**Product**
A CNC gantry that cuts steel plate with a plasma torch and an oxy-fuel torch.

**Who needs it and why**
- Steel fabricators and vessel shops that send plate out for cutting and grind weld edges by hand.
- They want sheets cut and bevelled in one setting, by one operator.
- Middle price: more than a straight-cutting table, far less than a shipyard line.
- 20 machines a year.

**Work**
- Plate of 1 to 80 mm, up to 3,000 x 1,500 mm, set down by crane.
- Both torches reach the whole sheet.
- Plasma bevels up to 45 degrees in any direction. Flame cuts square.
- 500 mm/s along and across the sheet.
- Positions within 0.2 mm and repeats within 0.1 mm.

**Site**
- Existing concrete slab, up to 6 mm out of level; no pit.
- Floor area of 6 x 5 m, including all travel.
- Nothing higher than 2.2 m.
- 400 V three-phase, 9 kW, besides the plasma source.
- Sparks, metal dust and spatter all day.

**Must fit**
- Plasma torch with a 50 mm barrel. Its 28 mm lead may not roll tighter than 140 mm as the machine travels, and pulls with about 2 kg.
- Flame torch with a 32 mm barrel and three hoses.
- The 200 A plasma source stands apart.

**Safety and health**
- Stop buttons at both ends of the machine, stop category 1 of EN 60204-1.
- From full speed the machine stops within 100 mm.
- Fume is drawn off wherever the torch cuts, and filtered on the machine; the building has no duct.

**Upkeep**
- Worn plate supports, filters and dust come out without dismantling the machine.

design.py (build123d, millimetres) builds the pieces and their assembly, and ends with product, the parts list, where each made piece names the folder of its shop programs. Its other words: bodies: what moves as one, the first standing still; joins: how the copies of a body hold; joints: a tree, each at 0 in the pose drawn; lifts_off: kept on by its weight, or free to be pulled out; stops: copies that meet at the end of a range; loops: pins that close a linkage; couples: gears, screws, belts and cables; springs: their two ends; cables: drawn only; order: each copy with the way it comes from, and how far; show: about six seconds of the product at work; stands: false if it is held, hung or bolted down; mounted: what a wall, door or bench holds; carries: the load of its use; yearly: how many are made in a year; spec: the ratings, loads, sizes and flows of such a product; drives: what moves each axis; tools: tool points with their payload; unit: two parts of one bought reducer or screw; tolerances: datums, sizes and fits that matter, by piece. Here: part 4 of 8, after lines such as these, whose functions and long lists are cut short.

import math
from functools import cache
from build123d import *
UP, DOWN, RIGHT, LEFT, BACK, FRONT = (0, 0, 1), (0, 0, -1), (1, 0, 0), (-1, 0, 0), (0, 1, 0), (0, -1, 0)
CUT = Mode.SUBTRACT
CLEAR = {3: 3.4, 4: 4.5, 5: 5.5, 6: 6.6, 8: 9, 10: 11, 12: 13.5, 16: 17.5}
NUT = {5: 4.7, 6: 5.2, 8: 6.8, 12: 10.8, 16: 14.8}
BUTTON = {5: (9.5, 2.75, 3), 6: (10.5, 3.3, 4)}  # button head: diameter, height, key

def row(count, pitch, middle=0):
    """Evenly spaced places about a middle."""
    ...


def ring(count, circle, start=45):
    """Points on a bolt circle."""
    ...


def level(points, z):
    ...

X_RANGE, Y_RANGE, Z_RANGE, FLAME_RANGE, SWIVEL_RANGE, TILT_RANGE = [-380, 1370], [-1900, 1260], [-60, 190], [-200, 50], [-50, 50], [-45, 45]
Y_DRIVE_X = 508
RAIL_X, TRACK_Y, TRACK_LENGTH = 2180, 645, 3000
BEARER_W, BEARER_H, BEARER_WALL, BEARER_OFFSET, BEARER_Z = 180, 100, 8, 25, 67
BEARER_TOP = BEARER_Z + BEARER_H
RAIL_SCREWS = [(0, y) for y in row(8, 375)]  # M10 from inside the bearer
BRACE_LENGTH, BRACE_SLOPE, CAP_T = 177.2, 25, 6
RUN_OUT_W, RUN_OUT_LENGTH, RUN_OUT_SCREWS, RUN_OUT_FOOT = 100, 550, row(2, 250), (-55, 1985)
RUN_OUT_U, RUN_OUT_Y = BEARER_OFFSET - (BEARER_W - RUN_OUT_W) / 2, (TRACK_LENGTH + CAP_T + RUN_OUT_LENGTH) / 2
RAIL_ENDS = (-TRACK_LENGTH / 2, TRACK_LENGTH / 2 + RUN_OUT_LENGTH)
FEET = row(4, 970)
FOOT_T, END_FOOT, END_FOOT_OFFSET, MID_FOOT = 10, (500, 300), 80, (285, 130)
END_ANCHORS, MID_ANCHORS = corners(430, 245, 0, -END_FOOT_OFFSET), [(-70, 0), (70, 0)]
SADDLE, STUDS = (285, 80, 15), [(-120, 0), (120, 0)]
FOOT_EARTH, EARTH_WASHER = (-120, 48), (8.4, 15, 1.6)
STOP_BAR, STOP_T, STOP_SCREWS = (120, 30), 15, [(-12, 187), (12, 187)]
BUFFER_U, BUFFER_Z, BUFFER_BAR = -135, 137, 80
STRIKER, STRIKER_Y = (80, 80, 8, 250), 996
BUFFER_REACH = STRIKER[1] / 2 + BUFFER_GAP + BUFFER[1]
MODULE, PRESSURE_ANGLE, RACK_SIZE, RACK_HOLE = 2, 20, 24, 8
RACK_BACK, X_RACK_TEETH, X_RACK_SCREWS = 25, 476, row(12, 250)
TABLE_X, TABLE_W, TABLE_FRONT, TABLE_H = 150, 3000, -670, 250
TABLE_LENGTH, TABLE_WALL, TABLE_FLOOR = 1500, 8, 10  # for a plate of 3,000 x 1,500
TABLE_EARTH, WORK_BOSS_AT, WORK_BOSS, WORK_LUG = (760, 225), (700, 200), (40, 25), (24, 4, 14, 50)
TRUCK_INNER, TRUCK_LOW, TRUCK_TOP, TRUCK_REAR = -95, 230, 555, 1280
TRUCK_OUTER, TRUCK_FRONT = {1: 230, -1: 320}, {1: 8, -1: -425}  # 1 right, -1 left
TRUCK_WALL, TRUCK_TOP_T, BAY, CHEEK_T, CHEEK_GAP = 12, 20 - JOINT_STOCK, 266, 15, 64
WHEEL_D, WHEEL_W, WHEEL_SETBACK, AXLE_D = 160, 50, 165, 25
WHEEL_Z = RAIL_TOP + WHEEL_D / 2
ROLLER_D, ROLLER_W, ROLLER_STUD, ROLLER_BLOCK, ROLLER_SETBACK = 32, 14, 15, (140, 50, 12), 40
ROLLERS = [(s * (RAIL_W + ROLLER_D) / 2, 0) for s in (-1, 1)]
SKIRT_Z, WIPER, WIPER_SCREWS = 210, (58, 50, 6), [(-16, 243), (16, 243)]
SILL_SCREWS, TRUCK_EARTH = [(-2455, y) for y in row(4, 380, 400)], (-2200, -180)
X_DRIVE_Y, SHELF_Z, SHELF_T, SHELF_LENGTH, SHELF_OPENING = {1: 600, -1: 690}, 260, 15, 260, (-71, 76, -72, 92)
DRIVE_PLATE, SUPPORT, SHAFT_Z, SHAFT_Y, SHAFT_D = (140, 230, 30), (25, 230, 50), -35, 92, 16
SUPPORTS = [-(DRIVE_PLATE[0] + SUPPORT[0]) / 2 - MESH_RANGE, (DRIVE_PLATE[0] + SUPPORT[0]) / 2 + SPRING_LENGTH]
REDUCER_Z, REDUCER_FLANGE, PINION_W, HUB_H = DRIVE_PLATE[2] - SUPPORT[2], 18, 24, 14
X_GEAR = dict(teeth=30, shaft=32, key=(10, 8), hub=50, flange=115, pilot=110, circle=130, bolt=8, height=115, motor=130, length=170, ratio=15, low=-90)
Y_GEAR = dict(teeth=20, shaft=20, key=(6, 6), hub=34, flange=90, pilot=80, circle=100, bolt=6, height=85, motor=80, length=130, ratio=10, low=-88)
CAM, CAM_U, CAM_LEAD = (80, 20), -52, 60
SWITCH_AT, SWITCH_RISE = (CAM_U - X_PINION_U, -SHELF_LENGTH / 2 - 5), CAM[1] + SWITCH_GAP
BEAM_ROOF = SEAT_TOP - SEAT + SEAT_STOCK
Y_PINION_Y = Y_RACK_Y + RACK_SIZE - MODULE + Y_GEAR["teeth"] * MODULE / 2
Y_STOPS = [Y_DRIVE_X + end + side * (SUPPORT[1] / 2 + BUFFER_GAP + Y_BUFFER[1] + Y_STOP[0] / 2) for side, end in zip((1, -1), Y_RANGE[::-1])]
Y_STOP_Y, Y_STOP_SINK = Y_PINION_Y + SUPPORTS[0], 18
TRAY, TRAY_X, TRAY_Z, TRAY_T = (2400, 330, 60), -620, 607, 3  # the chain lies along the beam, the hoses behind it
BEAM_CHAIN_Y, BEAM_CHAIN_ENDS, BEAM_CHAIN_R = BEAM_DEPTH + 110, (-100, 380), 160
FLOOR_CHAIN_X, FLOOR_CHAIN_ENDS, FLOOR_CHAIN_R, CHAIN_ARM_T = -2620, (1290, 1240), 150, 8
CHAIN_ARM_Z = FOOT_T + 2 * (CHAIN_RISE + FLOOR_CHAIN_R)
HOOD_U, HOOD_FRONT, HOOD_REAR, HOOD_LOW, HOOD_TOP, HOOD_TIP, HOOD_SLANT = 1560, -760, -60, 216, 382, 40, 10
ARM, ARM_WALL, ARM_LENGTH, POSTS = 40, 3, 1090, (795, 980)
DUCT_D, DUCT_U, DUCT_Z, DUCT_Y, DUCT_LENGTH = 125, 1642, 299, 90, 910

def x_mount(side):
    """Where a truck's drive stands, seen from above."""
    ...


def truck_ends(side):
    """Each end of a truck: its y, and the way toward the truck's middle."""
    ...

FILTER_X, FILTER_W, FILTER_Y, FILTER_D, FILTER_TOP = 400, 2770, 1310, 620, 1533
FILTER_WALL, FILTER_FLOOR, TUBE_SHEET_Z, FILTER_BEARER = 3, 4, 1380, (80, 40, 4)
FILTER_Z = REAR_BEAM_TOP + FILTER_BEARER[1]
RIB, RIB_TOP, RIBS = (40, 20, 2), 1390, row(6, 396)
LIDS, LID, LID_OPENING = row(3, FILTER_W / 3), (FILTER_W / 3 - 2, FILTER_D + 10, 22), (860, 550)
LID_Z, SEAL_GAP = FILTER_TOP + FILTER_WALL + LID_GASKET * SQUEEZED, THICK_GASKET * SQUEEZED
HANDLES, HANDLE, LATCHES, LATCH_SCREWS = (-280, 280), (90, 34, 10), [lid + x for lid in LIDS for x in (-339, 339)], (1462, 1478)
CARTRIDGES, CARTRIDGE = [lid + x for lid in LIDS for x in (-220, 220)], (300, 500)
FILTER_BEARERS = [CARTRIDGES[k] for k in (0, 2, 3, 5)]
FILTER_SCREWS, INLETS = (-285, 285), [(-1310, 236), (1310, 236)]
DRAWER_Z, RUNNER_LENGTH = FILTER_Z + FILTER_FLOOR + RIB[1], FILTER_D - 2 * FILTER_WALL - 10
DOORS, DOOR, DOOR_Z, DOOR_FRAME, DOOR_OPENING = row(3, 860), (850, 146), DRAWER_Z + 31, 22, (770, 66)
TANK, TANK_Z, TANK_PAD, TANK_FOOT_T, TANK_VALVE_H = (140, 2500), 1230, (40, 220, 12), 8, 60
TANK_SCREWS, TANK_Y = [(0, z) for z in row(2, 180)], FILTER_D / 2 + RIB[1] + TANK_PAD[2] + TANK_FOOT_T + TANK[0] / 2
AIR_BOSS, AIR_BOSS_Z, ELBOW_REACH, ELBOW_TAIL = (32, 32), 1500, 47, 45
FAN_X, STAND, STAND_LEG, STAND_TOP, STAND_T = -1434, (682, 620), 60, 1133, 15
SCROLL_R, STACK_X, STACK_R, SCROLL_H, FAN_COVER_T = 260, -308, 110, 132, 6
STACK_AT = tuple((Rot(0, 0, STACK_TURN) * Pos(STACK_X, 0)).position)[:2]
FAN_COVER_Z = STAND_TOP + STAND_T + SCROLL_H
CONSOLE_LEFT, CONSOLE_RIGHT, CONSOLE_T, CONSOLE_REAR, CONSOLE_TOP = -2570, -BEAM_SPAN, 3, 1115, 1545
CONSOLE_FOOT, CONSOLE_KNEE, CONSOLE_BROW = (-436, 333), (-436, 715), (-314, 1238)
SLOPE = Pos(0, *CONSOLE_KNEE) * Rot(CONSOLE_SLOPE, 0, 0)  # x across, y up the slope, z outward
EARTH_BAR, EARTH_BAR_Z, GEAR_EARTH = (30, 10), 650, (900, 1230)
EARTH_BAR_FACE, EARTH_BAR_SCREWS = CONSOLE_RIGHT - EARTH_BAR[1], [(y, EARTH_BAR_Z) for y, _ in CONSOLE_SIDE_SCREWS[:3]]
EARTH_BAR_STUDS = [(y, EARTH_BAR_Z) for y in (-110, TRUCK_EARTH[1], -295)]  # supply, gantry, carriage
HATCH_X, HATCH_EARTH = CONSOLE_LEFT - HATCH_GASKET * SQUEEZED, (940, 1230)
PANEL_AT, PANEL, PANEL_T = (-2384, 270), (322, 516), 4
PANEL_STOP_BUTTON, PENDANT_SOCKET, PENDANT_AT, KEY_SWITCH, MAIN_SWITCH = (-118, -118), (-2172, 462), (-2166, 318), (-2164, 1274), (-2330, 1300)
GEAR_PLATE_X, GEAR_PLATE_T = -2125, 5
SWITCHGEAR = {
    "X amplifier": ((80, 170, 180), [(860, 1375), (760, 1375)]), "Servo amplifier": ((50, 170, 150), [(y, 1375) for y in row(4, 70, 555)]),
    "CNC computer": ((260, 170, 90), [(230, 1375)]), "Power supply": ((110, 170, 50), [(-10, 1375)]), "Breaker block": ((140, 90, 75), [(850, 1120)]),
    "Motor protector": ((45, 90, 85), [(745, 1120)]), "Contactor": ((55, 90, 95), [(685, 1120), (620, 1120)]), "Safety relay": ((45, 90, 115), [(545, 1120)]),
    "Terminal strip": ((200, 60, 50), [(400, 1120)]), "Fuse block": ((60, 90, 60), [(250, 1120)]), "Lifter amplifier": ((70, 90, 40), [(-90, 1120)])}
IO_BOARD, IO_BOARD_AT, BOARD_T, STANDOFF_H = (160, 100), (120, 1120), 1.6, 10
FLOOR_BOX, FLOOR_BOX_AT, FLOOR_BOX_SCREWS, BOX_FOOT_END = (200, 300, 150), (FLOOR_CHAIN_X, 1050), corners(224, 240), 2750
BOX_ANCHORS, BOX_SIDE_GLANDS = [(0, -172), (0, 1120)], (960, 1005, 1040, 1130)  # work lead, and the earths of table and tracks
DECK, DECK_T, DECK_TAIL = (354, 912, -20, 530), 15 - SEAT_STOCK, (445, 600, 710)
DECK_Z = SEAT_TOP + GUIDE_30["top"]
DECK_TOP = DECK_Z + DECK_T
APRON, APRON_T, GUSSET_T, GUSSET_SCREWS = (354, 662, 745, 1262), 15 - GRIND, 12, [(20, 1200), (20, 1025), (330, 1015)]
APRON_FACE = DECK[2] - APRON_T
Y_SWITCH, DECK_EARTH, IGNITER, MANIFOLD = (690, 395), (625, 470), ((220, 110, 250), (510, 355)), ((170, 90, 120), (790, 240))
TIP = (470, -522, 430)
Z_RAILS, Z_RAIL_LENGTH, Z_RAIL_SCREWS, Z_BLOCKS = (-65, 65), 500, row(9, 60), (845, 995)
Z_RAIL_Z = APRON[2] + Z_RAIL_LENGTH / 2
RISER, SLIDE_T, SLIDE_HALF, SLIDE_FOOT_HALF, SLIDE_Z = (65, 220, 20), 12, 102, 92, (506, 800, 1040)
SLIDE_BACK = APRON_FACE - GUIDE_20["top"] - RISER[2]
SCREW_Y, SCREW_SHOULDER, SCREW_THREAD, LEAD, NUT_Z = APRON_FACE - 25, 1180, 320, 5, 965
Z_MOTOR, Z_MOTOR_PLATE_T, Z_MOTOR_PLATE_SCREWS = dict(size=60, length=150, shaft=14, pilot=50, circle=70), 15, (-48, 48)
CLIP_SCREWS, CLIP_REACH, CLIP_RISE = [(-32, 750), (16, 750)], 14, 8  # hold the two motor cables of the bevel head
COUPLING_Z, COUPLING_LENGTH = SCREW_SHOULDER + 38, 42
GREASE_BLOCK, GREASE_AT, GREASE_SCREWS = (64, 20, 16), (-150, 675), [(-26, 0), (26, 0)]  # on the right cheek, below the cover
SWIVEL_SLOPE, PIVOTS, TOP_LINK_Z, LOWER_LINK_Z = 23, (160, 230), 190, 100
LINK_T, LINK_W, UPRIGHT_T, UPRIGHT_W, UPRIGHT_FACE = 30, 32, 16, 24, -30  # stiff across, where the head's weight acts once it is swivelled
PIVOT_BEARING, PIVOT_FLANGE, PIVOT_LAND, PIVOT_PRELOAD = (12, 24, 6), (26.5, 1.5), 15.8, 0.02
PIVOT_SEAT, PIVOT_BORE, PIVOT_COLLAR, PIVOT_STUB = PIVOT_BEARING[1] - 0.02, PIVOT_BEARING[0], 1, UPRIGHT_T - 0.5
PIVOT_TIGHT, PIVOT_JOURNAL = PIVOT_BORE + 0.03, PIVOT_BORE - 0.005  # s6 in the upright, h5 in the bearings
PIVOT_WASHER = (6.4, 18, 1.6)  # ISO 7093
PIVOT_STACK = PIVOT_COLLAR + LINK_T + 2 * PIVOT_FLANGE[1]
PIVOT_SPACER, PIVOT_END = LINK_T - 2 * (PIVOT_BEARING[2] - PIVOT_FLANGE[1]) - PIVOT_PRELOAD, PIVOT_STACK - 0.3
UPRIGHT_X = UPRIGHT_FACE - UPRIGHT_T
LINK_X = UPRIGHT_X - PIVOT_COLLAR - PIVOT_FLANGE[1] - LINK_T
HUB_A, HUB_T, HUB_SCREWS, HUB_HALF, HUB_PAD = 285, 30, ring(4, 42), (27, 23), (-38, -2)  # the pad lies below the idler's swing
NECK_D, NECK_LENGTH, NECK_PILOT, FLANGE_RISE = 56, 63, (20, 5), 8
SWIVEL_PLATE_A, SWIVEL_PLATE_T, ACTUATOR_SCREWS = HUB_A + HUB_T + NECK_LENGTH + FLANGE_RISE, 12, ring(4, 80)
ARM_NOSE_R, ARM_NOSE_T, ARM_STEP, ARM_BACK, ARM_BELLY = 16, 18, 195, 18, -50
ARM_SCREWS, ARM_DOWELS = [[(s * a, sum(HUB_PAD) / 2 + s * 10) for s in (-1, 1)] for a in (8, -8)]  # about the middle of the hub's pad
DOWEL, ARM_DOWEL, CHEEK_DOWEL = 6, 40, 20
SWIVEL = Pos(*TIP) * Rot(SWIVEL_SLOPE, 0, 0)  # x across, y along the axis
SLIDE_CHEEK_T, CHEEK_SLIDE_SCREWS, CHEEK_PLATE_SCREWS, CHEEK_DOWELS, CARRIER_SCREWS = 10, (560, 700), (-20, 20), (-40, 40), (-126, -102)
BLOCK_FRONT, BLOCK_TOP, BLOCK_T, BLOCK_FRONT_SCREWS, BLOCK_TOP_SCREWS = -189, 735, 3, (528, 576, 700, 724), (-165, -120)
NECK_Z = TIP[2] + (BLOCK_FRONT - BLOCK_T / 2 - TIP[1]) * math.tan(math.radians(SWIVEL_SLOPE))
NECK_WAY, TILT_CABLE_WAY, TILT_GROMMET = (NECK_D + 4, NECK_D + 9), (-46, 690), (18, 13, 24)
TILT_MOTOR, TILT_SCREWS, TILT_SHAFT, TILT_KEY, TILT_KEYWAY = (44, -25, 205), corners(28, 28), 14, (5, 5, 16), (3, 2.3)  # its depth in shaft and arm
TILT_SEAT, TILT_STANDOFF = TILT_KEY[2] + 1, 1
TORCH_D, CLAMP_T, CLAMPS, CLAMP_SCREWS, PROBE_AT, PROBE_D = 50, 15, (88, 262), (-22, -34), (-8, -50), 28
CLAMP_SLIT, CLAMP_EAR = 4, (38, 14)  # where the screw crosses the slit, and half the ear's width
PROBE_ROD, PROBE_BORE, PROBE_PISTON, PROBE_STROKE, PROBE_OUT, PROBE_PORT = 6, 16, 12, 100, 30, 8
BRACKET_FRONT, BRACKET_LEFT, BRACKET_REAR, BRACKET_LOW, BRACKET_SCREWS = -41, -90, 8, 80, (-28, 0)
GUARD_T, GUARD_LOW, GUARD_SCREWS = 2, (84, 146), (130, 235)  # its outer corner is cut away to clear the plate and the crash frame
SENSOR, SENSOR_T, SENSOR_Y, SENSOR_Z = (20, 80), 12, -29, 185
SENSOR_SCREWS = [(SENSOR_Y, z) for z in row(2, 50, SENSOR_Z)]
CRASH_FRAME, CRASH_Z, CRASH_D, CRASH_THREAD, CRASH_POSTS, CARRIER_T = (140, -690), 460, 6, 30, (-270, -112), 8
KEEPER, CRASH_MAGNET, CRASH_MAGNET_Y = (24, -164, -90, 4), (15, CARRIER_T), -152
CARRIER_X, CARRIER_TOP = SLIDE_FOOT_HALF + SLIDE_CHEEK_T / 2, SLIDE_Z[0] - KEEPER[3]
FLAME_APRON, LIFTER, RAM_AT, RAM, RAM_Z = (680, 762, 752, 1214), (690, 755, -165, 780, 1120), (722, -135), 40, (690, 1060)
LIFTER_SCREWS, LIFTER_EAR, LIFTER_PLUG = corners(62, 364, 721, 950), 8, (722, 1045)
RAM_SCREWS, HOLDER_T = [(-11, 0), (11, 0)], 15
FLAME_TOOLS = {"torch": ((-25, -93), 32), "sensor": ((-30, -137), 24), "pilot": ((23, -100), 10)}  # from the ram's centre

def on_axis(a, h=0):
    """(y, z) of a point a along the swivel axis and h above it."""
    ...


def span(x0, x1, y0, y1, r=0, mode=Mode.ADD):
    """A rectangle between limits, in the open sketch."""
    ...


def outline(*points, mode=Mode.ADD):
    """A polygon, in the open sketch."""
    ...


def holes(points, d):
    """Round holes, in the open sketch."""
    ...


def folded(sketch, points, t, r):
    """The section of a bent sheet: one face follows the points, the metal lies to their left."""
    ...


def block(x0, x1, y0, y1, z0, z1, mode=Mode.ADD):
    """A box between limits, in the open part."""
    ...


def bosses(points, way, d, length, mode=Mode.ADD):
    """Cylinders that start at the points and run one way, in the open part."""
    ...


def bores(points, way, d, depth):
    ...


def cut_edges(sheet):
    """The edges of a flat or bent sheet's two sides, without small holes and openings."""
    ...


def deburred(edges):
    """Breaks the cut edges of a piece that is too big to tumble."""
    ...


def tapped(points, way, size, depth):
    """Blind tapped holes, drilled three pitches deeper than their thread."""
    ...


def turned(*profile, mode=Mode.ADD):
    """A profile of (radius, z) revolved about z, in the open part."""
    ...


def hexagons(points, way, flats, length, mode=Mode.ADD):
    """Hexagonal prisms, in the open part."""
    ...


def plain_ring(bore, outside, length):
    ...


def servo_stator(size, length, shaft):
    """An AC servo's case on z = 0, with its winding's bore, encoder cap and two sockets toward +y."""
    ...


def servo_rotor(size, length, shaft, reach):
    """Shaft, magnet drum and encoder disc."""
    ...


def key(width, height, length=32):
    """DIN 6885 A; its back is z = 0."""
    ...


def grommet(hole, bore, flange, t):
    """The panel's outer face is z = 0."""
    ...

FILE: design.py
def make_screw_lock_nut():
    with BuildPart() as part:
        hexagons([(0, 0, 0)], UP, 19, 8)
        bores([(0, 0, 0)], UP, 12, 8)
    return part.part


def make_coupling():
    hub = 13
    with BuildPart() as part:
        turned((5, 0), (15, 0), (15, hub), (13, hub), (13, COUPLING_LENGTH - hub), (15, COUPLING_LENGTH - hub), (15, COUPLING_LENGTH), (7, COUPLING_LENGTH),
               (7, hub + 1), (5, hub + 1))
        bores([(0, 0, z) for z in (hub / 2, COUPLING_LENGTH - hub / 2)], FRONT, 4, 15)
    return part.part


def make_z_motor_plate():
    with BuildPart() as part:
        with BuildSketch():
            span(-60, 60, -34, DECK[2] - SCREW_Y, 4)
            holes([(0, 0)], Z_MOTOR["pilot"])
            holes(ring(4, Z_MOTOR["circle"]), 5)
            holes([(x, DECK[2] - APRON_T / 2 - SCREW_Y) for x in Z_MOTOR_PLATE_SCREWS], CLEAR[6])
        extrude(amount=Z_MOTOR_PLATE_T)
    return part.part


def make_z_motor_stator():
    with BuildPart() as part:
        add(servo_stator(Z_MOTOR["size"], Z_MOTOR["length"], Z_MOTOR["shaft"]))
        turned((7.5, 0), (Z_MOTOR["pilot"] / 2 - 0.02, 0), (Z_MOTOR["pilot"] / 2 - 0.02, -2.5), (Z_MOTOR["pilot"] / 2 - 0.5, -3), (7.5, -3))
        bores(level(ring(4, Z_MOTOR["circle"]), 0), UP, CLEAR[5], 8)
        bores(level(ring(4, Z_MOTOR["circle"]), 6), UP, 10, Z_MOTOR["length"])
    return part.part


def make_z_motor_rotor():
    return servo_rotor(Z_MOTOR["size"], Z_MOTOR["length"], Z_MOTOR["shaft"], 30)


# ---------------------------------------------------------------- bevel head


def slide_cheek(grease_screws=()):
    """Drawn in (y, z)."""
    low, middle, half = SLIDE_Z[0], SLIDE_BACK - SLIDE_T / 2, SLIDE_CHEEK_T / 2
    with BuildPart() as part:
        with BuildSketch():
            span(BLOCK_FRONT, SLIDE_BACK, low, BLOCK_TOP)
            holes([(middle, z) for z in CHEEK_SLIDE_SCREWS], CLEAR[6])
            holes([on_axis(SWIVEL_PLATE_A + SWIVEL_PLATE_T / 2, h) for h in CHEEK_PLATE_SCREWS], CLEAR[6])
            holes([on_axis(SWIVEL_PLATE_A + SWIVEL_PLATE_T / 2, h) for h in CHEEK_DOWELS], DOWEL)
            if grease_screws:
                with Locations(GREASE_AT):
                    holes(grease_screws, 5)
        extrude(amount=SLIDE_CHEEK_T)
        tapped([(y, low, half) for y in CARRIER_SCREWS], BACK, 5, 11)
        tapped([(BLOCK_FRONT, z, half) for z in BLOCK_FRONT_SCREWS], RIGHT, 5, 11)
        tapped([(y, BLOCK_TOP, half) for y in BLOCK_TOP_SCREWS], FRONT, 5, 11)
    return part.part


def make_slide_cheek():
    return slide_cheek(GREASE_SCREWS)


def make_left_slide_cheek():
    return slide_cheek()


@deburred(cut_edges)
def make_slide_front():
    """Drawn in (x, z); the swivel's neck turns in its opening."""
    with BuildPart() as part:
        with BuildSketch():
            span(-SLIDE_HALF, SLIDE_HALF, SLIDE_Z[0], BLOCK_TOP + BLOCK_T, 1)
            with Locations((0, NECK_Z)):
                SlotOverall(*NECK_WAY[::-1], rotation=90, mode=CUT)
            holes([TILT_CABLE_WAY], TILT_GROMMET[0])
            holes([(side * CARRIER_X, z) for side in (-1, 1) for z in BLOCK_FRONT_SCREWS], CLEAR[5])
        extrude(amount=BLOCK_T)
    return part.part


def make_slide_top():
    """The two motor cables come down through its notches."""
    rear = SLIDE_BACK - SLIDE_T - 0.2
    with BuildPart() as part:
        with BuildSketch():
            span(-SLIDE_HALF, SLIDE_HALF, BLOCK_FRONT + 0.2, rear, 1)
            with Locations(*[(x + side * CLIP_REACH, rear) for side, (x, _) in zip((-1, 1), CLIP_SCREWS)]):
                SlotOverall(40, 16, rotation=90, mode=CUT)
            holes([(side * CARRIER_X, y) for side in (-1, 1) for y in BLOCK_TOP_SCREWS], CLEAR[5])
        extrude(amount=BLOCK_T)
    return part.part


def make_slide_grommet():
    return grommet(*TILT_GROMMET, BLOCK_T)


def make_grease_block():
    """Three nipples, with lines to the ball nut and the two pairs of guide blocks; its back is z = 0."""
    with BuildPart() as part:
        with BuildSketch():
            Rectangle(*GREASE_BLOCK[:2])
            holes(GREASE_SCREWS, CLEAR[5])
        extrude(amount=GREASE_BLOCK[2])
        hexagons([(x, 0, GREASE_BLOCK[2]) for x in row(3, 14)], UP, 7, 4)
        bosses([(x, 0, GREASE_BLOCK[2]) for x in row(3, 14)], UP, 6.5, 11)
    return part.part


def make_swivel_plate():
    with BuildPart() as part:
        with BuildSketch():
            RectangleRounded(2 * SLIDE_FOOT_HALF, 100, 2)
            holes([(0, 0)], 62)
            holes(ACTUATOR_SCREWS, CLEAR[5])
        extrude(amount=SWIVEL_PLATE_T)
        for side in (-1, 1):
            tapped([(side * SLIDE_FOOT_HALF, h, SWIVEL_PLATE_T / 2) for h in CHEEK_PLATE_SCREWS], (-side, 0, 0), 6, 13)
            bores([(side * SLIDE_FOOT_HALF, h, SWIVEL_PLATE_T / 2) for h in CHEEK_DOWELS], (-side, 0, 0), DOWEL, CHEEK_DOWEL - SLIDE_CHEEK_T + 4)
    return part.part


def make_swivel_actuator():
    """Its flange seats on z = 0; the output faces +z."""
    with BuildPart() as part:
        turned((0, -60), (35, -60), (35, -10), (46, -10), (46, 0), (30.98, 0), (30.98, 9), (30, 10), (26.02, 10), (26.02, -4), (29.02, -4), (29.02, -18),
               (0, -18))
        bores(level(ACTUATOR_SCREWS, 0), DOWN, 5, 10)
    return part.part


def make_swivel_flange():
    face = SWIVEL_PLATE_T + FLANGE_RISE
    with BuildPart() as part:
        turned((0, -17.98), (29, -17.98), (29, -4.02), (26, -4.02), (26, face), (9.98, face), (9.98, face + 4), (9, face + 5), (0, face + 5))
        bores(level(HUB_SCREWS, face), DOWN, 5, 12)
    return part.part


def make_swivel_neck():
    """Carries the hub out through the slide's front; it sits on the actuator's pilot at z = 0, and has the same pilot itself."""
    (pilot, high), r, top = NECK_PILOT, NECK_D / 2, NECK_LENGTH
    bore, spigot = pilot / 2, pilot / 2 - 0.02
    with BuildPart() as part:
        turned((6, high + 1), (bore, high + 1), (bore, 0.5), (bore + 0.5, 0), (r - 0.5, 0), (r, 0.5), (r, top - 0.5), (r - 0.5, top), (spigot, top),
               (spigot, top + high - 1), (spigot - 1, top + high), (6, top + high))
        bores(level(HUB_SCREWS, 0), UP, CLEAR[6], top)
    return part.part


def make_swivel_hub():
    side, (x, h), (low, high) = LINK_X + LINK_T, HUB_HALF, HUB_PAD
    with BuildPart() as part:
        with BuildSketch() as plate:
            outline((side, low), (side, high), (-x, high), (-x, h), (x, h), (x, -h), (-h, low))
            fillet(plate.vertices().sort_by(Axis.X)[2:], 8)
            holes([(0, 0)], NECK_PILOT[0])
            holes(HUB_SCREWS, CLEAR[5])
        extrude(amount=HUB_T)
        tapped([(side, h, HUB_T / 2 - a) for a, h in ARM_SCREWS], RIGHT, 6, 17)
        bores([(side, h, HUB_T / 2 - a) for a, h in ARM_DOWELS], RIGHT, DOWEL, ARM_DOWEL - LINK_T + 6)
    return part.part

def make_swivel_arm(finished=True):
    """Drawn in (a, h); z = 0 is its outer side. The lower link comes close to its back as the torch leans."""
    nose, end = PIVOTS[0], HUB_A + HUB_T
    with BuildPart() as part:
        with BuildSketch() as plate:
            with BuildLine():
                ThreePointArc((nose, ARM_NOSE_R), (nose - ARM_NOSE_R, 0), (nose, -ARM_NOSE_R))
                Polyline((nose, -ARM_NOSE_R), (HUB_A, ARM_BELLY), (end, HUB_PAD[0]), (end, ARM_BACK), (PIVOTS[1] - ARM_BACK, ARM_BACK), (nose, ARM_NOSE_R))
            make_face()
            fillet(plate.vertices().sort_by(Axis.X)[-3:], 4)
            holes([(nose, 0)], TILT_SHAFT)
            holes([(PIVOTS[1], 0)], PIVOT_SEAT)
            with Locations((HUB_A + HUB_T / 2, 0)):
                holes(ARM_SCREWS, CLEAR[6])
                holes(ARM_DOWELS, DOWEL)
        extrude(amount=LINK_T)
        bores([(nose, 0, LINK_T - ARM_NOSE_T / 2)], BACK, 6, ARM_NOSE_R + 1)
        if finished:
            block(nose - ARM_NOSE_R, ARM_STEP, ARM_BELLY, ARM_BACK, 0, LINK_T - ARM_NOSE_T, CUT)
            block(nose, nose + TILT_SHAFT / 2 + TILT_KEYWAY[1], -TILT_KEY[0] / 2, TILT_KEY[0] / 2, 0, LINK_T, CUT)
    return part.part


def link(length, width, t, eyes, d):
    with BuildPart() as part:
        with BuildSketch():
            with Locations((length / 2, 0)):
                SlotCenterToCenter(length, width)
            holes([(x, 0) for x in eyes], d)
        extrude(amount=t)
    return part.part


def make_top_link():
    return link(PIVOTS[0], LINK_W, LINK_T, (0, PIVOTS[0]), PIVOT_SEAT)


def make_lower_link():
    return link(PIVOTS[1], LINK_W, LINK_T, (0, *PIVOTS), PIVOT_SEAT)


def make_idler_upright():
    return link(LOWER_LINK_Z, UPRIGHT_W, UPRIGHT_T, (0, LOWER_LINK_Z), PIVOT_BORE)


def make_drive_upright():
    """Drawn along x from the tilt shaft; the screws are sunk in its face z = 0."""
    head = TILT_MOTOR[0] / 2
    with BuildPart() as part:
        with BuildSketch() as plate:
            half = [(-head, head), (head, head), (2 * head, UPRIGHT_W / 2), (TOP_LINK_Z, UPRIGHT_W / 2)]
            outline(*half, *[(x, -y) for x, y in half[::-1]])
            fillet(plate.vertices().sort_by(Axis.X)[:6], 8)
            with Locations((TOP_LINK_Z, 0)):
                Circle(UPRIGHT_W / 2)
            holes([(0, 0)], 22)
            holes(TILT_SCREWS, CLEAR[4])
            holes([(LOWER_LINK_Z, 0), (TOP_LINK_Z, 0)], PIVOT_BORE)
        extrude(amount=UPRIGHT_T)
        bores(level(TILT_SCREWS, 0), UP, 8, 4)
    return part.part


def make_tilt_motor():
    """Right-angle gear servo: its face is z = 0, the shaft toward -z and the motor along +x."""
    (size, low, top), back = TILT_MOTOR, TILT_STANDOFF
    with BuildPart() as part:
        block(low, 70, -size / 2, size / 2, back, back + size)
        block(70, top - 20, -20, 20, back + 2, back + size - 2)
        bosses([(top - 20, 0, back + size / 2)], RIGHT, 36, 20)
        block(-20, 20, -20, 20, 0, back)
        bosses([(0, 0, 0)], DOWN, 21.96, 6)
        turned((0, -6), (8.02, -6), (8.02, 6), (12.02, 6), (12.02, 30), (0, 30), mode=CUT)
        bores(level(TILT_SCREWS, 0), UP, 4, 10)
    return part.part


def make_tilt_shaft():
    seat = LINK_X + LINK_T - UPRIGHT_FACE
    end = seat - TILT_SEAT
    with BuildPart() as part:
        turned((0, end), (TILT_SHAFT / 2 - 0.5, end), (TILT_SHAFT / 2 - 0.01, end + 0.5), (TILT_SHAFT / 2 - 0.01, seat), (8, seat), (8, 6.02), (12, 6.02),
               (12, 29.98), (0, 29.98))
        with BuildSketch(Plane.YZ.offset(TILT_SHAFT / 2)):
            with Locations((0, (seat + end) / 2)):
                SlotOverall(TILT_KEY[2], TILT_KEY[0], rotation=90)
        extrude(amount=-TILT_KEYWAY[0], mode=CUT)
    return part.part


def make_tilt_key():
    return key(*TILT_KEY)


def make_pivot_pin():
    """Its collar seats on the upright at z = 0; a screw clamps the inner rings against it."""
    tight, collar, r = PIVOT_TIGHT / 2, PIVOT_LAND / 2, PIVOT_JOURNAL / 2
    with BuildPart() as part:
        turned((0, -PIVOT_STUB), (tight - 0.5, -PIVOT_STUB), (tight, 0.5 - PIVOT_STUB), (tight, 0), (collar, 0), (collar, PIVOT_COLLAR), (r, PIVOT_COLLAR),
               (r, PIVOT_END - 0.5), (r - 0.5, PIVOT_END), (0, PIVOT_END))
        tapped([(0, 0, PIVOT_END)], DOWN, 6, 16)
    return part.part


def make_pivot_inner_ring():
    return plain_ring(PIVOT_BEARING[0], PIVOT_LAND, PIVOT_BEARING[2])


def make_pivot_outer_ring():
    """With its seals; the flange's outer face is z = 0."""
    (_, d, w), (flange, t), land = PIVOT_BEARING, PIVOT_FLANGE, PIVOT_LAND / 2 + 0.02
    with BuildPart() as part:
        turned((land, 0.3), (10.5, 0.3), (10.5, 0), (flange / 2, 0), (flange / 2, t), (d / 2, t), (d / 2, w - 0.3), (d / 2 - 0.3, w), (10.5, w), (10.5, w - 0.3),
               (land, w - 0.3))
    return part.part


def make_pivot_spacer():
    """Ground to suit its pivot: shorter by the preload than the inner rings stand apart with their play taken up."""
    return plain_ring(PIVOT_BORE + 0.2, PIVOT_LAND, PIVOT_SPACER)


def make_pivot_washer():
    return plain_ring(*PIVOT_WASHER)


def make_torch_plate():
    """Drawn in (y, z) from the tip."""
    half = UPRIGHT_T / 2
    with BuildPart() as part:
        with BuildSketch() as plate:
            span(BRACKET_FRONT, UPRIGHT_W / 2, BRACKET_LOW, CLAMPS[1])
            fillet(plate.vertices().sort_by(Axis.Y)[:2], 6)
            holes([(0, LOWER_LINK_Z), (0, TOP_LINK_Z)], PIVOT_BORE)
            holes([(y, CLAMPS[0] + CLAMP_T / 2) for y in CLAMP_SCREWS], CLEAR[5])
            holes(SENSOR_SCREWS, 5)
        extrude(amount=UPRIGHT_T)
        tapped([(y, CLAMPS[1], half) for y in BRACKET_SCREWS], FRONT, 5, 12)
        tapped([(BRACKET_FRONT, z, half) for z in GUARD_SCREWS], RIGHT, 5, 10)
    return part.part


def torch_collar(left, slit, top):
    """A slit collar for the torch, with a seat for the probe; left is its outline on the side plate's side."""
    ear, half = CLAMP_EAR
    with BuildPart() as part:
        with BuildSketch() as plate:
            outline((8, -66), (27, -26), (27, -half), (ear + 10, -half), (ear + 10, half), (28, half), (16, 31), *left)
            fillet(plate.vertices(), 4.5)
            holes([(0, 0)], TORCH_D)
            holes([PROBE_AT], 12)
            if top:
                holes([(UPRIGHT_X + UPRIGHT_T / 2, y) for y in BRACKET_SCREWS], CLEAR[5])
                holes([(UPRIGHT_X - SENSOR_T / 2, SENSOR_Y)], 8)  # the sensor's cable
            if slit:
                span(0, ear + 10, -slit / 2, slit / 2, mode=CUT)
        extrude(amount=CLAMP_T)
        if not top:
            tapped([(UPRIGHT_FACE, y, CLAMP_T / 2) for y in CLAMP_SCREWS], RIGHT, 5, 11)
        bores([(ear, 0, CLAMP_T / 2)], BACK, 5, half)
        bores([(ear, 0, CLAMP_T / 2)], FRONT, CLEAR[5], half)
    return part.part


def make_torch_clamp(slit=CLAMP_SLIT):
    return torch_collar([(UPRIGHT_FACE, 31), (UPRIGHT_FACE, -50), (-20, -66)], slit, False)


def make_bracket_top(slit=CLAMP_SLIT):
    """Its rear corner is cut back for the top link."""
    left, front = BRACKET_LEFT - GUARD_T, BRACKET_FRONT - GUARD_T
    return torch_collar([(UPRIGHT_X, 31), (UPRIGHT_X, BRACKET_REAR), (left, BRACKET_REAR), (left, front), (UPRIGHT_FACE, front), (-20, -66)], slit, True)


def make_bracket_guard():
    """Keeps spatter from the pivots and the sensor."""
    (low, corner), left, front = GUARD_LOW, BRACKET_LEFT - GUARD_T, BRACKET_FRONT - GUARD_T
    with BuildPart() as part:
        with BuildSketch(Plane.XY.offset(low)) as section:
            folded(section, [(left, BRACKET_REAR), (left, front), (UPRIGHT_FACE - 1, front)], GUARD_T, GUARD_T)
        extrude(amount=CLAMPS[1] - 0.5 - low)
        with BuildSketch(Plane.XZ):
            outline((left, low), (left, corner), (left + 24, corner), (UPRIGHT_X - 2, low))
        extrude(amount=-front, both=True, mode=CUT)
        bores([(UPRIGHT_X + UPRIGHT_T / 2, front, z) for z in GUARD_SCREWS], BACK, CLEAR[5], GUARD_T)
    return part.part


def make_torch_body():
    """Breakaway sleeve, insulator and supply tubes; the tip is z = 0."""
    with BuildPart() as part:
        turned((0, 50), (13, 50), (13, 70), (18, 70), (18, 80), (TORCH_D / 2 - 0.01, 85), (TORCH_D / 2 - 0.01, 285), (19, 292), (19, 305), (0, 305))
    return part.part


def make_torch_cap():
    with BuildPart() as part:
        turned((11, 20), (14, 20), (17, 40), (17, 70), (13, 70), (13, 24), (11, 24))
    return part.part


def make_torch_nozzle():
    with BuildPart() as part:
        turned((1.2, 0), (4, 0), (11, 14), (11, 24), (12.9, 24), (12.9, 30), (7, 30), (7, 14), (1.2, 4))
    return part.part


def make_swirl_ring():
    with BuildPart() as part:
        turned((5, 30), (12, 30), (12, 50), (5, 50))
    return part.part


def make_electrode():
    with BuildPart() as part:
        turned((0, 10), (3, 10), (5, 16), (5, 50), (0, 50))
    return part.part


def make_plate_probe():
    """Air cylinder whose rod feels for the plate; it stands between the two clamps."""
    length, rod, bore, top = CLAMPS[1] - CLAMPS[0] - CLAMP_T, PROBE_ROD / 2 + 0.02, PROBE_BORE / 2 + 0.02, 10 + PROBE_STROKE + PROBE_PISTON
    with BuildPart() as part:
        turned((rod, -CLAMP_T), (5.95, -CLAMP_T), (5.95, 0), (PROBE_D / 2, 0), (PROBE_D / 2, length), (5.95, length), (5.95, length + CLAMP_T + 6),
               (0, length + CLAMP_T + 6), (0, top), (bore, top), (bore, 10), (rod, 10))
    return part.part


def make_probe_rod():
    """Drawn in; run out, its tip stands below the nozzle."""
    r, bore, low = PROBE_ROD / 2, PROBE_BORE / 2, 10 + PROBE_STROKE
    with BuildPart() as part:
        turned((0, -PROBE_OUT), (r - 2, -PROBE_OUT), (r, 3 - PROBE_OUT), (r, low), (bore, low), (bore, low + PROBE_PISTON), (0, low + PROBE_PISTON))
    return part.part


def make_contact_sensor():
    """Accelerometer housing, drawn in (y, z); its back is z = 0."""
    with BuildPart() as part:
        with BuildSketch():
            with Locations((SENSOR_Y, SENSOR_Z)):
                RectangleRounded(*SENSOR, 4)
            holes(SENSOR_SCREWS, CLEAR[5])
        extrude(amount=-SENSOR_T)
    return part.part


def make_frame_carrier():
    """Closes the slide's underside, and insulates the crash frame. It hangs on two magnets, and a blow of about 100 N parts it from them before the frame bends."""
    half, (front, rear) = CRASH_FRAME[0], CRASH_POSTS
    with BuildPart() as part:
        with BuildSketch():
            span(-half - 12, half + 12, front - 12, SLIDE_BACK - 8, 6)
            span(-half + 14, half - 14, front - 40, BLOCK_FRONT - BLOCK_T, 12, CUT)
            holes([(s * half, y) for s in (-1, 1) for y in CRASH_POSTS], 7.5)
            holes([(s * CARRIER_X, y) for s in (-1, 1) for y in CARRIER_SCREWS], BUTTON[5][0] + 0.1)  # the screws' domed heads locate it
            holes([(s * CARRIER_X, CRASH_MAGNET_Y) for s in (-1, 1)], CRASH_MAGNET[0] + 0.1)
        extrude(amount=CARRIER_T)
    return part.part


def make_frame_keeper():
    width, front, rear, t = KEEPER
    with BuildPart() as part:
        with BuildSketch():
            span(-width / 2, width / 2, front, rear, 3)
            holes([(0, y) for y in CARRIER_SCREWS], CLEAR[5])
        extrude(amount=t)
    return part.part


def make_frame_magnet():
    with BuildPart() as part:
        bosses([(0, 0, 0)], UP, *CRASH_MAGNET)
    return part.part


CRASH_RISE = CARRIER_TOP + 10 - CRASH_Z


def make_crash_frame():
    (half, front), rear = CRASH_FRAME, CRASH_POSTS[1]
    with BuildPart() as part:
        with BuildLine() as path:
            FilletPolyline((half, rear, CRASH_RISE), (half, rear, 0), (half, front, 0), (-half, front, 0), (-half, rear, 0), (-half, rear, CRASH_RISE),
                           radius=2 * CRASH_D)
        with BuildSketch(Plane.XY.offset(CRASH_RISE)):
            with Locations((half, rear)):
                Circle(CRASH_D / 2)
        sweep(path=path.wire())
    return part.part


def make_crash_post():
    with BuildPart() as part:
        bosses([(0, 0, CRASH_D / 2)], UP, CRASH_D, CRASH_RISE - CRASH_D / 2)
    return part.part


# ---------------------------------------------------------------- flame station


def make_flame_lifter():
    left, right, front, low, top = LIFTER
    with BuildPart() as part:
        block(left, right, front, DECK[2] - 15, low, top)
        with BuildSketch(Plane.XY.offset(low)):
            with Locations(RAM_AT):
                Rectangle(RAM + 0.06, RAM + 0.06)
        extrude(amount=RAM_Z[1] + FLAME_RANGE[1] - low, mode=CUT)
        with BuildSketch(Plane.XZ.offset(15 - DECK[2])):
            for side in (0, 1):
                (x0, z), (x1, _) = LIFTER_SCREWS[side::2]
                span(x0 - 8, x1 + 8, z - 14, z + 14, 3)  # an ear at each end, screwed on from the front
            holes(LIFTER_SCREWS, CLEAR[6])
        extrude(amount=LIFTER_EAR)
    return part.part


def make_flame_ram():
    with BuildPart() as part:
        with BuildSketch():
            RectangleRounded(RAM, RAM, 2)
        extrude(amount=RAM_Z[1] - RAM_Z[0])
        bores(level(RAM_SCREWS, 0), UP, 6, 14)
    return part.part


HOLDER_EDGES = {"torch": -50, "sensor": -50, "pilot": 38}


def make_flame_holder():
    """Drawn about the ram; its top is z = 0."""
    with BuildPart() as part:
        with BuildSketch() as plate:
            outline((20, 20), (-20, 20), (-50, -70), (-50, -156), (-10, -156), (38, -112), (38, -70))
            fillet(plate.vertices(), 5)
            holes(RAM_SCREWS, CLEAR[6])
            for point, d in FLAME_TOOLS.values():
                holes([point], d)
        extrude(amount=-HOLDER_T)
        for tool, ((x, y), d) in FLAME_TOOLS.items():
            bores([(x, y, -HOLDER_T / 2)], (HOLDER_EDGES[tool] - x, 0, 0), 6, abs(HOLDER_EDGES[tool] - x))
    return part.part


def make_flame_torch():
    """Machine torch with two valves; z = 0 is the holder's top."""
    with BuildPart() as part:
        turned((0, -105), (4, -105), (8, -70), (12, -70), (12, -50), (15.97, -50), (15.97, 270), (20, 275), (20, 330), (0, 330))
        bosses(level(ring(3, 24, 90), 330), UP, 13, 135)
        for way in ((-0.6, -0.8, 0), (0.8, -0.6, 0)):
            bosses([(0, 0, 300)], way, 12, 34)
            bosses([Vector(way) * 32 + Vector(0, 0, 300)], way, 26, 12)
    return part.part


def make_flame_sensor():
    with BuildPart() as part:
        turned((0, -108), (3, -108), (3, -63), (11.97, -63), (11.97, 23), (5, 28), (5, 45), (0, 45))
    return part.part


def make_pilot_burner():
    with BuildPart() as part:
        turned((0, -100), (3, -100), (4.97, -85), (4.97, 130), (0, 130))
    return part.part


# ---------------------------------------------------------------- where each copy stands, and on which body


def across(x):
    """Stands a plate drawn in (y, z) at x; its thickness runs toward +x."""
    return Plane.YZ.offset(x).location


def facing(y):
    """Stands a plate drawn in (x, z) at y; its thickness runs toward -y."""
    return Plane.XZ.offset(-y).location


def lying(z):
    return Pos(0, 0, z)


def heads(points, way, frames=(Location(),)):
    """Places of screws that go in one way at the points, in each frame."""
    return [frame * Plane(p, z_dir=-Vector(way)).location for frame in frames for p in points]


def each(frames, *places):
    return [frame * place for frame in frames for place in places]


def on(body, *places):
    return [(body, p) for item in places for p in (item if isinstance(item, list) else [item])]


HERE = Location()
HALF_TURN = Rot(0, 0, 180)
ALONG = Rot(-90, 0, 0)  # lays a bar along +y
TRACKS = [Pos(RAIL_X, TRACK_Y), Pos(-RAIL_X, TRACK_Y) * HALF_TURN]  # right, left
RAILS = [Pos(x, TRACK_Y) for x in (RAIL_X, -RAIL_X)]
RUN_OUTS = [rail * Pos(0, RUN_OUT_Y) * turn for rail, turn in zip(RAILS, (HERE, HALF_TURN))]
RUN_OUT_FEET = [rail * Pos(side * RUN_OUT_FOOT[0], RUN_OUT_FOOT[1]) for rail, side in zip(RAILS, (1, -1))]
FOOTINGS = [foot for track, last in zip(TRACKS, RUN_OUT_FEET) for foot in [*[track * Pos(BEARER_OFFSET, y) for y in FEET], last]]
END_FEET = [FOOTINGS[0], FOOTINGS[3] * HALF_TURN, FOOTINGS[5], FOOTINGS[8]]
MID_FEET = each(TRACKS, *[Pos(BEARER_OFFSET, y) for y in FEET[1:-1]]) + RUN_OUT_FEET
WORK_BOSS_PLACE = across(TABLE_X - TABLE_W / 2) * Pos(*WORK_BOSS_AT) * Rot(0, 180, 0)
EARTH_POINTS = heads(level([FOOT_EARTH], FOOT_T), DOWN, MID_FEET[1:3]) + heads([(TABLE_X - TABLE_W / 2, *TABLE_EARTH)], RIGHT)
EARTH_POINTS_ON = [*on("ground", EARTH_POINTS), *on("gantry", Pos(*TRUCK_EARTH, TRUCK_TOP), heads([(EARTH_BAR_FACE, *p) for p in EARTH_BAR_STUDS], RIGHT)),
                   *on("gantry", heads([(GEAR_PLATE_X, *GEAR_EARTH)], RIGHT)), *on("carriage", Pos(*DECK_EARTH, DECK_TOP))]
RAIL_STOPS = each(RAILS, facing(RAIL_ENDS[0]), facing(RAIL_ENDS[1] + STOP_T))
BOTH = (1, -1)
BUFFERS = [Plane((side * (RAIL_X + BUFFER_U), STRIKER_Y + end - way * BUFFER_REACH, BUFFER_Z), x_dir=(side, 0, 0), z_dir=(0, way, 0)).location
           for side in BOTH for end, way in zip(X_RANGE, BOTH)]
TRUCK_PLATE_Z = TRUCK_TOP - TRUCK_TOP_T


def crosswise(side, y, t=TRUCK_WALL):
    """Stands a plate drawn in (u, z) in a truck, from y to y + t."""
    return Pos(side * RAIL_X, 0) * (facing(y + t) if side > 0 else Pos(0, y) * HALF_TURN * facing(0))


def inboard(end, setback, t=TRUCK_WALL):
    y, way = end
    return y + way * setback - (t if way < 0 else 0)


WHEELS = [Pos(side * RAIL_X, y + way * WHEEL_SETBACK, WHEEL_Z) * across(0) for side in BOTH for y, way in truck_ends(side)]
CHEEKS = [wheel * Rot(0, 180 * (k % 2), 0) * lying(z) for k, wheel in enumerate(WHEELS) for z in (CHEEK_GAP / 2, -CHEEK_GAP / 2 - CHEEK_T)]
ROLLER_BLOCKS = [Pos(-RAIL_X, y + way * ROLLER_SETBACK, SKIRT_Z) * Rot(0, 0, 90 - 90 * way) for y, way in truck_ends(-1)]
SIDE_ROLLERS = each(ROLLER_BLOCKS, *[Pos(*p) for p in ROLLERS])
WIPERS = [Pos(side * RAIL_X, y) * Rot(0, 0, 90 - 90 * way) * facing(0) for side in BOTH for y, way in ((min(TRUCK_FRONT[side], 0), 1), (TRUCK_REAR, -1))]
AXLES = each(WHEELS, lying(-CHEEK_GAP / 2 - CHEEK_T))
X_MOUNTS = [x_mount(side) * lying(SHELF_Z) for side in BOTH]
MOTOR_COVERS = [x_mount(side) * lying(TRUCK_TOP) for side in BOTH]
SWITCHES = [*[x_mount(side) * Pos(*SWITCH_AT, BEARER_TOP + SWITCH_RISE) for side in BOTH], Pos(*Y_SWITCH, BEAM_ROOF + SWITCH_RISE)]
Y_MOUNT = Pos(Y_DRIVE_X, Y_PINION_Y, DECK_Z) * Rot(0, 0, 90)
MOUNTS = [*X_MOUNTS, Y_MOUNT]
DRIVES = ("right X", "left X", "Y")
MOUNT_BODIES = ("gantry", "gantry", "carriage")
# each pinion is turned by as much as it has rolled from its rack's middle
PINIONS = [mount * Rot(0, 0, math.degrees(rolled / (gear["teeth"] * MODULE / 2))) for mount, rolled, gear in
           zip(MOUNTS, (X_DRIVE_Y[1] - TRACK_Y, TRACK_Y - X_DRIVE_Y[-1], -Y_DRIVE_X), (X_GEAR, X_GEAR, Y_GEAR))]
SHAFT_SEATS = [(SUPPORTS[1] - SUPPORT[0] / 2, y, SHAFT_Z) for y in (-SHAFT_Y, SHAFT_Y)]
CHAIN_ENDS = [("ground", Pos(FLOOR_CHAIN_X, FLOOR_CHAIN_ENDS[0], FOOT_T) * Rot(0, 0, 90)),
              ("gantry", Pos(FLOOR_CHAIN_X, FLOOR_CHAIN_ENDS[1], CHAIN_ARM_Z) * Rot(180, 0, 90)),
              ("gantry", Pos(BEAM_CHAIN_ENDS[0], BEAM_CHAIN_Y, TRAY_Z + TRAY_T)), ("carriage", Pos(BEAM_CHAIN_ENDS[1], BEAM_CHAIN_Y, DECK_Z) * Rot(180, 0, 0))]
Y_STOP_PLACES = [Pos(x, Y_STOP_Y, BEAM_ROOF) * Rot(0, 0, turn) for x, turn in zip(Y_STOPS, (0, 180))]


def cams(switch, travel, turn):
    """The two cams under a switch, along its travel."""
    inward = CAM_LEAD - CAM[0] / 2
    return [Pos(switch.position) * Rot(0, 0, turn) * Pos(end, 0, -SWITCH_RISE) for end in (travel[0] + inward, travel[1] - inward)]


def in_mounts(suffix, frames, *places):
    """The same places in each drive, on that drive's body of this name."""
    return [(f"{name} {suffix}", frame * place) for name, frame in frames for place in places]


def on_mounts(*places):
    return [(body, frame * place) for body, frame in zip(MOUNT_BODIES, MOUNTS) for place in places]


def key_place(gear):
    return Pos(0, gear["shaft"] / 2 - 0.6 * gear["key"][1], gear["low"] + 19) * Rot(-90, 0, 0)


def set_screw_place(gear, length):
    return heads([(gear["shaft"] / 2 + length, 0, gear["low"] + PINION_W + HUB_H / 2)], LEFT)[0]


SLEDS, X_SLEDS, X_SHAFTS = list(zip(DRIVES, MOUNTS)), list(zip(DRIVES, X_MOUNTS)), list(zip(DRIVES, PINIONS[:2]))
HOODS = [Pos(TABLE_X, 0, DUCT_Z) * Rot(0, 90 - 90 * side, 0) for side in BOTH]
ARMS = [Pos(TABLE_X + side * (HOOD_U + HOOD_TIP), HOOD_FRONT, HOOD_TOP - ARM / 2) * Rot(0, 0, -side * HOOD_SLANT) * Pos(side * ARM / 2, 3) for side in BOTH]
DUCTS = [Pos(TABLE_X + side * DUCT_U, 0, DUCT_Z) for side in BOTH]
FILTER, FAN = Pos(FILTER_X, FILTER_Y), Pos(FAN_X, FILTER_Y)
STACK = FAN * Pos(*STACK_AT, FAN_COVER_Z + FAN_COVER_T)
FILTER_SIDES = [FILTER, FILTER * HALF_TURN]
FILTER_RIGHT = FILTER * across(FILTER_W / 2)
FILTER_LEFT = FILTER * across(-FILTER_W / 2)
FILTER_FEET = heads([(x, y, FILTER_Z - FILTER_BEARER[2]) for x in FILTER_BEARERS for y in FILTER_SCREWS], UP, [FILTER])
CARTRIDGE_PLACES = [FILTER * Pos(x, 0, TUBE_SHEET_Z + FILTER_FLOOR) for x in CARTRIDGES]
LID_PLACES = [FILTER * Pos(x, 0, LID_Z) for x in LIDS]
LATCH_PLACES = each(FILTER_SIDES, *[Pos(x, -FILTER_D / 2) for x in LATCHES])
DOOR_PLACES = [FILTER_SIDES[1] * facing(-FILTER_D / 2) * Pos(x, DOOR_Z) for x in DOORS]
DRAWERS = each(DOOR_PLACES, Pos(0, DRAWER_Z - DOOR_Z, SEAL_GAP))
AIR_BOSSES = [FILTER_SIDES[1] * facing(-FILTER_D / 2) * Pos(x, AIR_BOSS_Z) for x in CARTRIDGES[::-1]]
TANK_PADS = [FILTER_SIDES[1] * facing(-FILTER_D / 2 - RIB[1]) * Pos(x, TANK_Z) for x in (RIBS[0], RIBS[-1])]
TANK_PLACE = FILTER * Pos(0, TANK_Y, TANK_Z)
PANEL_PLACE = SLOPE * Pos(*PANEL_AT)
GEAR_FACE = across(GEAR_PLATE_X)
HATCH_STUD = across(HATCH_X) * Pos(*HATCH_EARTH)
FITTINGS = [PANEL_PLACE * Pos(*PANEL_STOP_BUTTON, PANEL_T), facing(CONSOLE_BROW[0]) * Pos(*KEY_SWITCH), SLOPE * Pos(*PENDANT_SOCKET),
            facing(CONSOLE_REAR) * Pos(*MAIN_SWITCH) * Rot(0, 180, 0)]
IO_BOARD_PLACE = GEAR_FACE * Pos(*IO_BOARD_AT) * Rot(0, 180, 0)


def on_gear_plate(name):
    return on("gantry", [GEAR_FACE * Pos(*p) * Rot(0, 180, 0) for p in SWITCHGEAR[name][1]])

Y_SLED, Y_SHAFT = [("Y", Y_MOUNT)], [("Y", PINIONS[2])]
LIFT = Pos(TIP[0], 0)
Z_RAIL_PLACES = [LIFT * facing(APRON_FACE) * Pos(x, Z_RAIL_Z) * Rot(0, 0, 90) for x in Z_RAILS]
Z_SCREW = LIFT * Pos(0, SCREW_Y)
Z_MOTOR_Z = APRON[3] + Z_MOTOR_PLATE_T
SLIDE_FACE, BLOCK_FACE = LIFT * facing(SLIDE_BACK), LIFT * facing(BLOCK_FRONT)
CHEEK_FACES = [(LIFT * across(SLIDE_FOOT_HALF + SLIDE_CHEEK_T), DOWN), (LIFT * across(-SLIDE_FOOT_HALF - SLIDE_CHEEK_T), UP)]
CHEEK_HOLES = [(SLIDE_BACK - SLIDE_T / 2, z) for z in CHEEK_SLIDE_SCREWS] + [on_axis(SWIVEL_PLATE_A + SWIVEL_PLATE_T / 2, h) for h in CHEEK_PLATE_SCREWS]
ACTUATOR = SWIVEL * facing(SWIVEL_PLATE_A + SWIVEL_PLATE_T)
TORCH = Pos(*TIP)
CRASH_POST_POINTS = [(TIP[0] + s * CRASH_FRAME[0], y) for y in CRASH_POSTS for s in (-1, 1)]
KEEPERS = [LIFT * Pos(side * CARRIER_X, 0, CARRIER_TOP) for side in BOTH]
GREASE_PLACE = CHEEK_FACES[0][0] * Pos(*GREASE_AT)
PROBE = TORCH * Pos(*PROBE_AT, CLAMPS[0] + CLAMP_T)
CLIP_PLACES = [SLIDE_FACE * Pos(*p, SLIDE_T) * Rot(0, 0, 90 + 90 * s) for s, p in zip((-1, 1), CLIP_SCREWS)]
RAM_FOOT = Pos(*RAM_AT, RAM_Z[0])


def pivot(a, rise):
    """A pin of the bevel linkage: on the uprights' outer face, z outward."""
    y, z = on_axis(a)
    return heads([(TIP[0] + UPRIGHT_X, y, z + rise)], RIGHT)[0]


def upright(a, x=UPRIGHT_X):
    return Pos(TIP[0], *on_axis(a)) * across(x) * Rot(0, 0, 90)


# each pin: where it is, the body that it is pressed into, and the body whose bearings run on it
PINS = [(pivot(PIVOTS[1], 0), "idler", "swivel"), (pivot(0, TOP_LINK_Z), "torch", "top link"), (pivot(PIVOTS[0], TOP_LINK_Z), "tilt", "top link"),
        (pivot(PIVOTS[0], LOWER_LINK_Z), "tilt", "lower link"), (pivot(0, LOWER_LINK_Z), "torch", "lower link"),
        (pivot(PIVOTS[1], LOWER_LINK_Z), "idler", "lower link")]
PIVOT_BEARINGS = [lying(PIVOT_COLLAR), lying(PIVOT_STACK) * Rot(180, 0, 0)]


def on_pins(*places):
    return [(body, pin * place) for place in places for pin, body, _ in PINS]

PLACES = {
    # tracks
    "End foot": on("ground", END_FEET),
    "Mid foot": on("ground", MID_FEET),
    "Anchor bolt": on("ground", heads(level(END_ANCHORS, FOOT_T), DOWN, END_FEET), heads(level(MID_ANCHORS, FOOT_T), DOWN, MID_FEET),
                      heads(level(BOX_ANCHORS, FOOT_T), DOWN, [Pos(*FLOOR_BOX_AT)])),
    "Levelling stud": on("ground", heads(level(STUDS, 91), DOWN, FOOTINGS)),
    "Stud lock nut": on("ground", heads(level(STUDS, FOOT_T), DOWN, FOOTINGS)),
    "Lower levelling nut": on("ground", heads(level(STUDS, BEARER_Z - SADDLE[2] - NUT[16]), DOWN, FOOTINGS)),
    "Upper levelling nut": on("ground", heads(level(STUDS, BEARER_Z), DOWN, FOOTINGS)),
    "Saddle": on("ground", each(FOOTINGS, lying(BEARER_Z - SADDLE[2]))),
    "Bearer": on("ground", each(TRACKS, lying(BEARER_Z))),
    "Bearer brace": on("ground", TRACKS[0] * Pos(BEARER_OFFSET, 42 - TRACK_LENGTH / 2, BEARER_Z + BEARER_H / 2) * Rot(0, BRACE_SLOPE, 0) * lying(-3)),
    "Bearer cap": on("ground", [track * Pos(BEARER_OFFSET, 0, BEARER_Z + BEARER_H / 2) * facing(y) for track, y in (
        (TRACKS[0], TRACK_LENGTH / 2 + CAP_T), (TRACKS[1], TRACK_LENGTH / 2 + CAP_T), (TRACKS[1], -TRACK_LENGTH / 2))]),
    "Run-out bearer": on("ground", each(RUN_OUTS, lying(BEARER_Z))),
    "Running rail": on("ground", each(RAILS, lying(BEARER_TOP))),
    "Rail screw, thread lock": on("ground", heads(level(RAIL_SCREWS + [(0, RUN_OUT_Y + y) for y in RUN_OUT_SCREWS], BEARER_TOP - BEARER_WALL), UP, RAILS)),
    "X rack": on("ground", each(TRACKS, Pos(RACK_BACK, 0, BEARER_TOP))),
    "X rack screw": on("ground", heads([(RACK_BACK + RACK_HOLE, y, BEARER_TOP + RACK_SIZE - 7) for y in X_RACK_SCREWS], DOWN, TRACKS)),
    "Rail stop": on("ground", RAIL_STOPS),
    "Rail stop screw": on("ground", heads(level(STOP_SCREWS, STOP_T), DOWN, RAIL_STOPS[::2]), heads(level(STOP_SCREWS, 0), UP, RAIL_STOPS[1::2])),
    "Buffer block": on("ground", BUFFERS),
    "Buffer": on("ground", BUFFERS),
    # table
    "Table long wall": on("ground", [Pos(TABLE_X, 0) * facing(y) for y in (TABLE_FRONT + TABLE_WALL, TABLE_FRONT + TABLE_LENGTH)]),
    "Table left wall": on("ground", across(TABLE_X - TABLE_W / 2)),
    "Table right wall": on("ground", across(TABLE_X + TABLE_W / 2 - TABLE_WALL)),
    "Table floor": on("ground", [Pos(x, TABLE_FRONT + TABLE_LENGTH / 2) for x in row(2, TABLE_W / 2 - TABLE_WALL, TABLE_X)]),
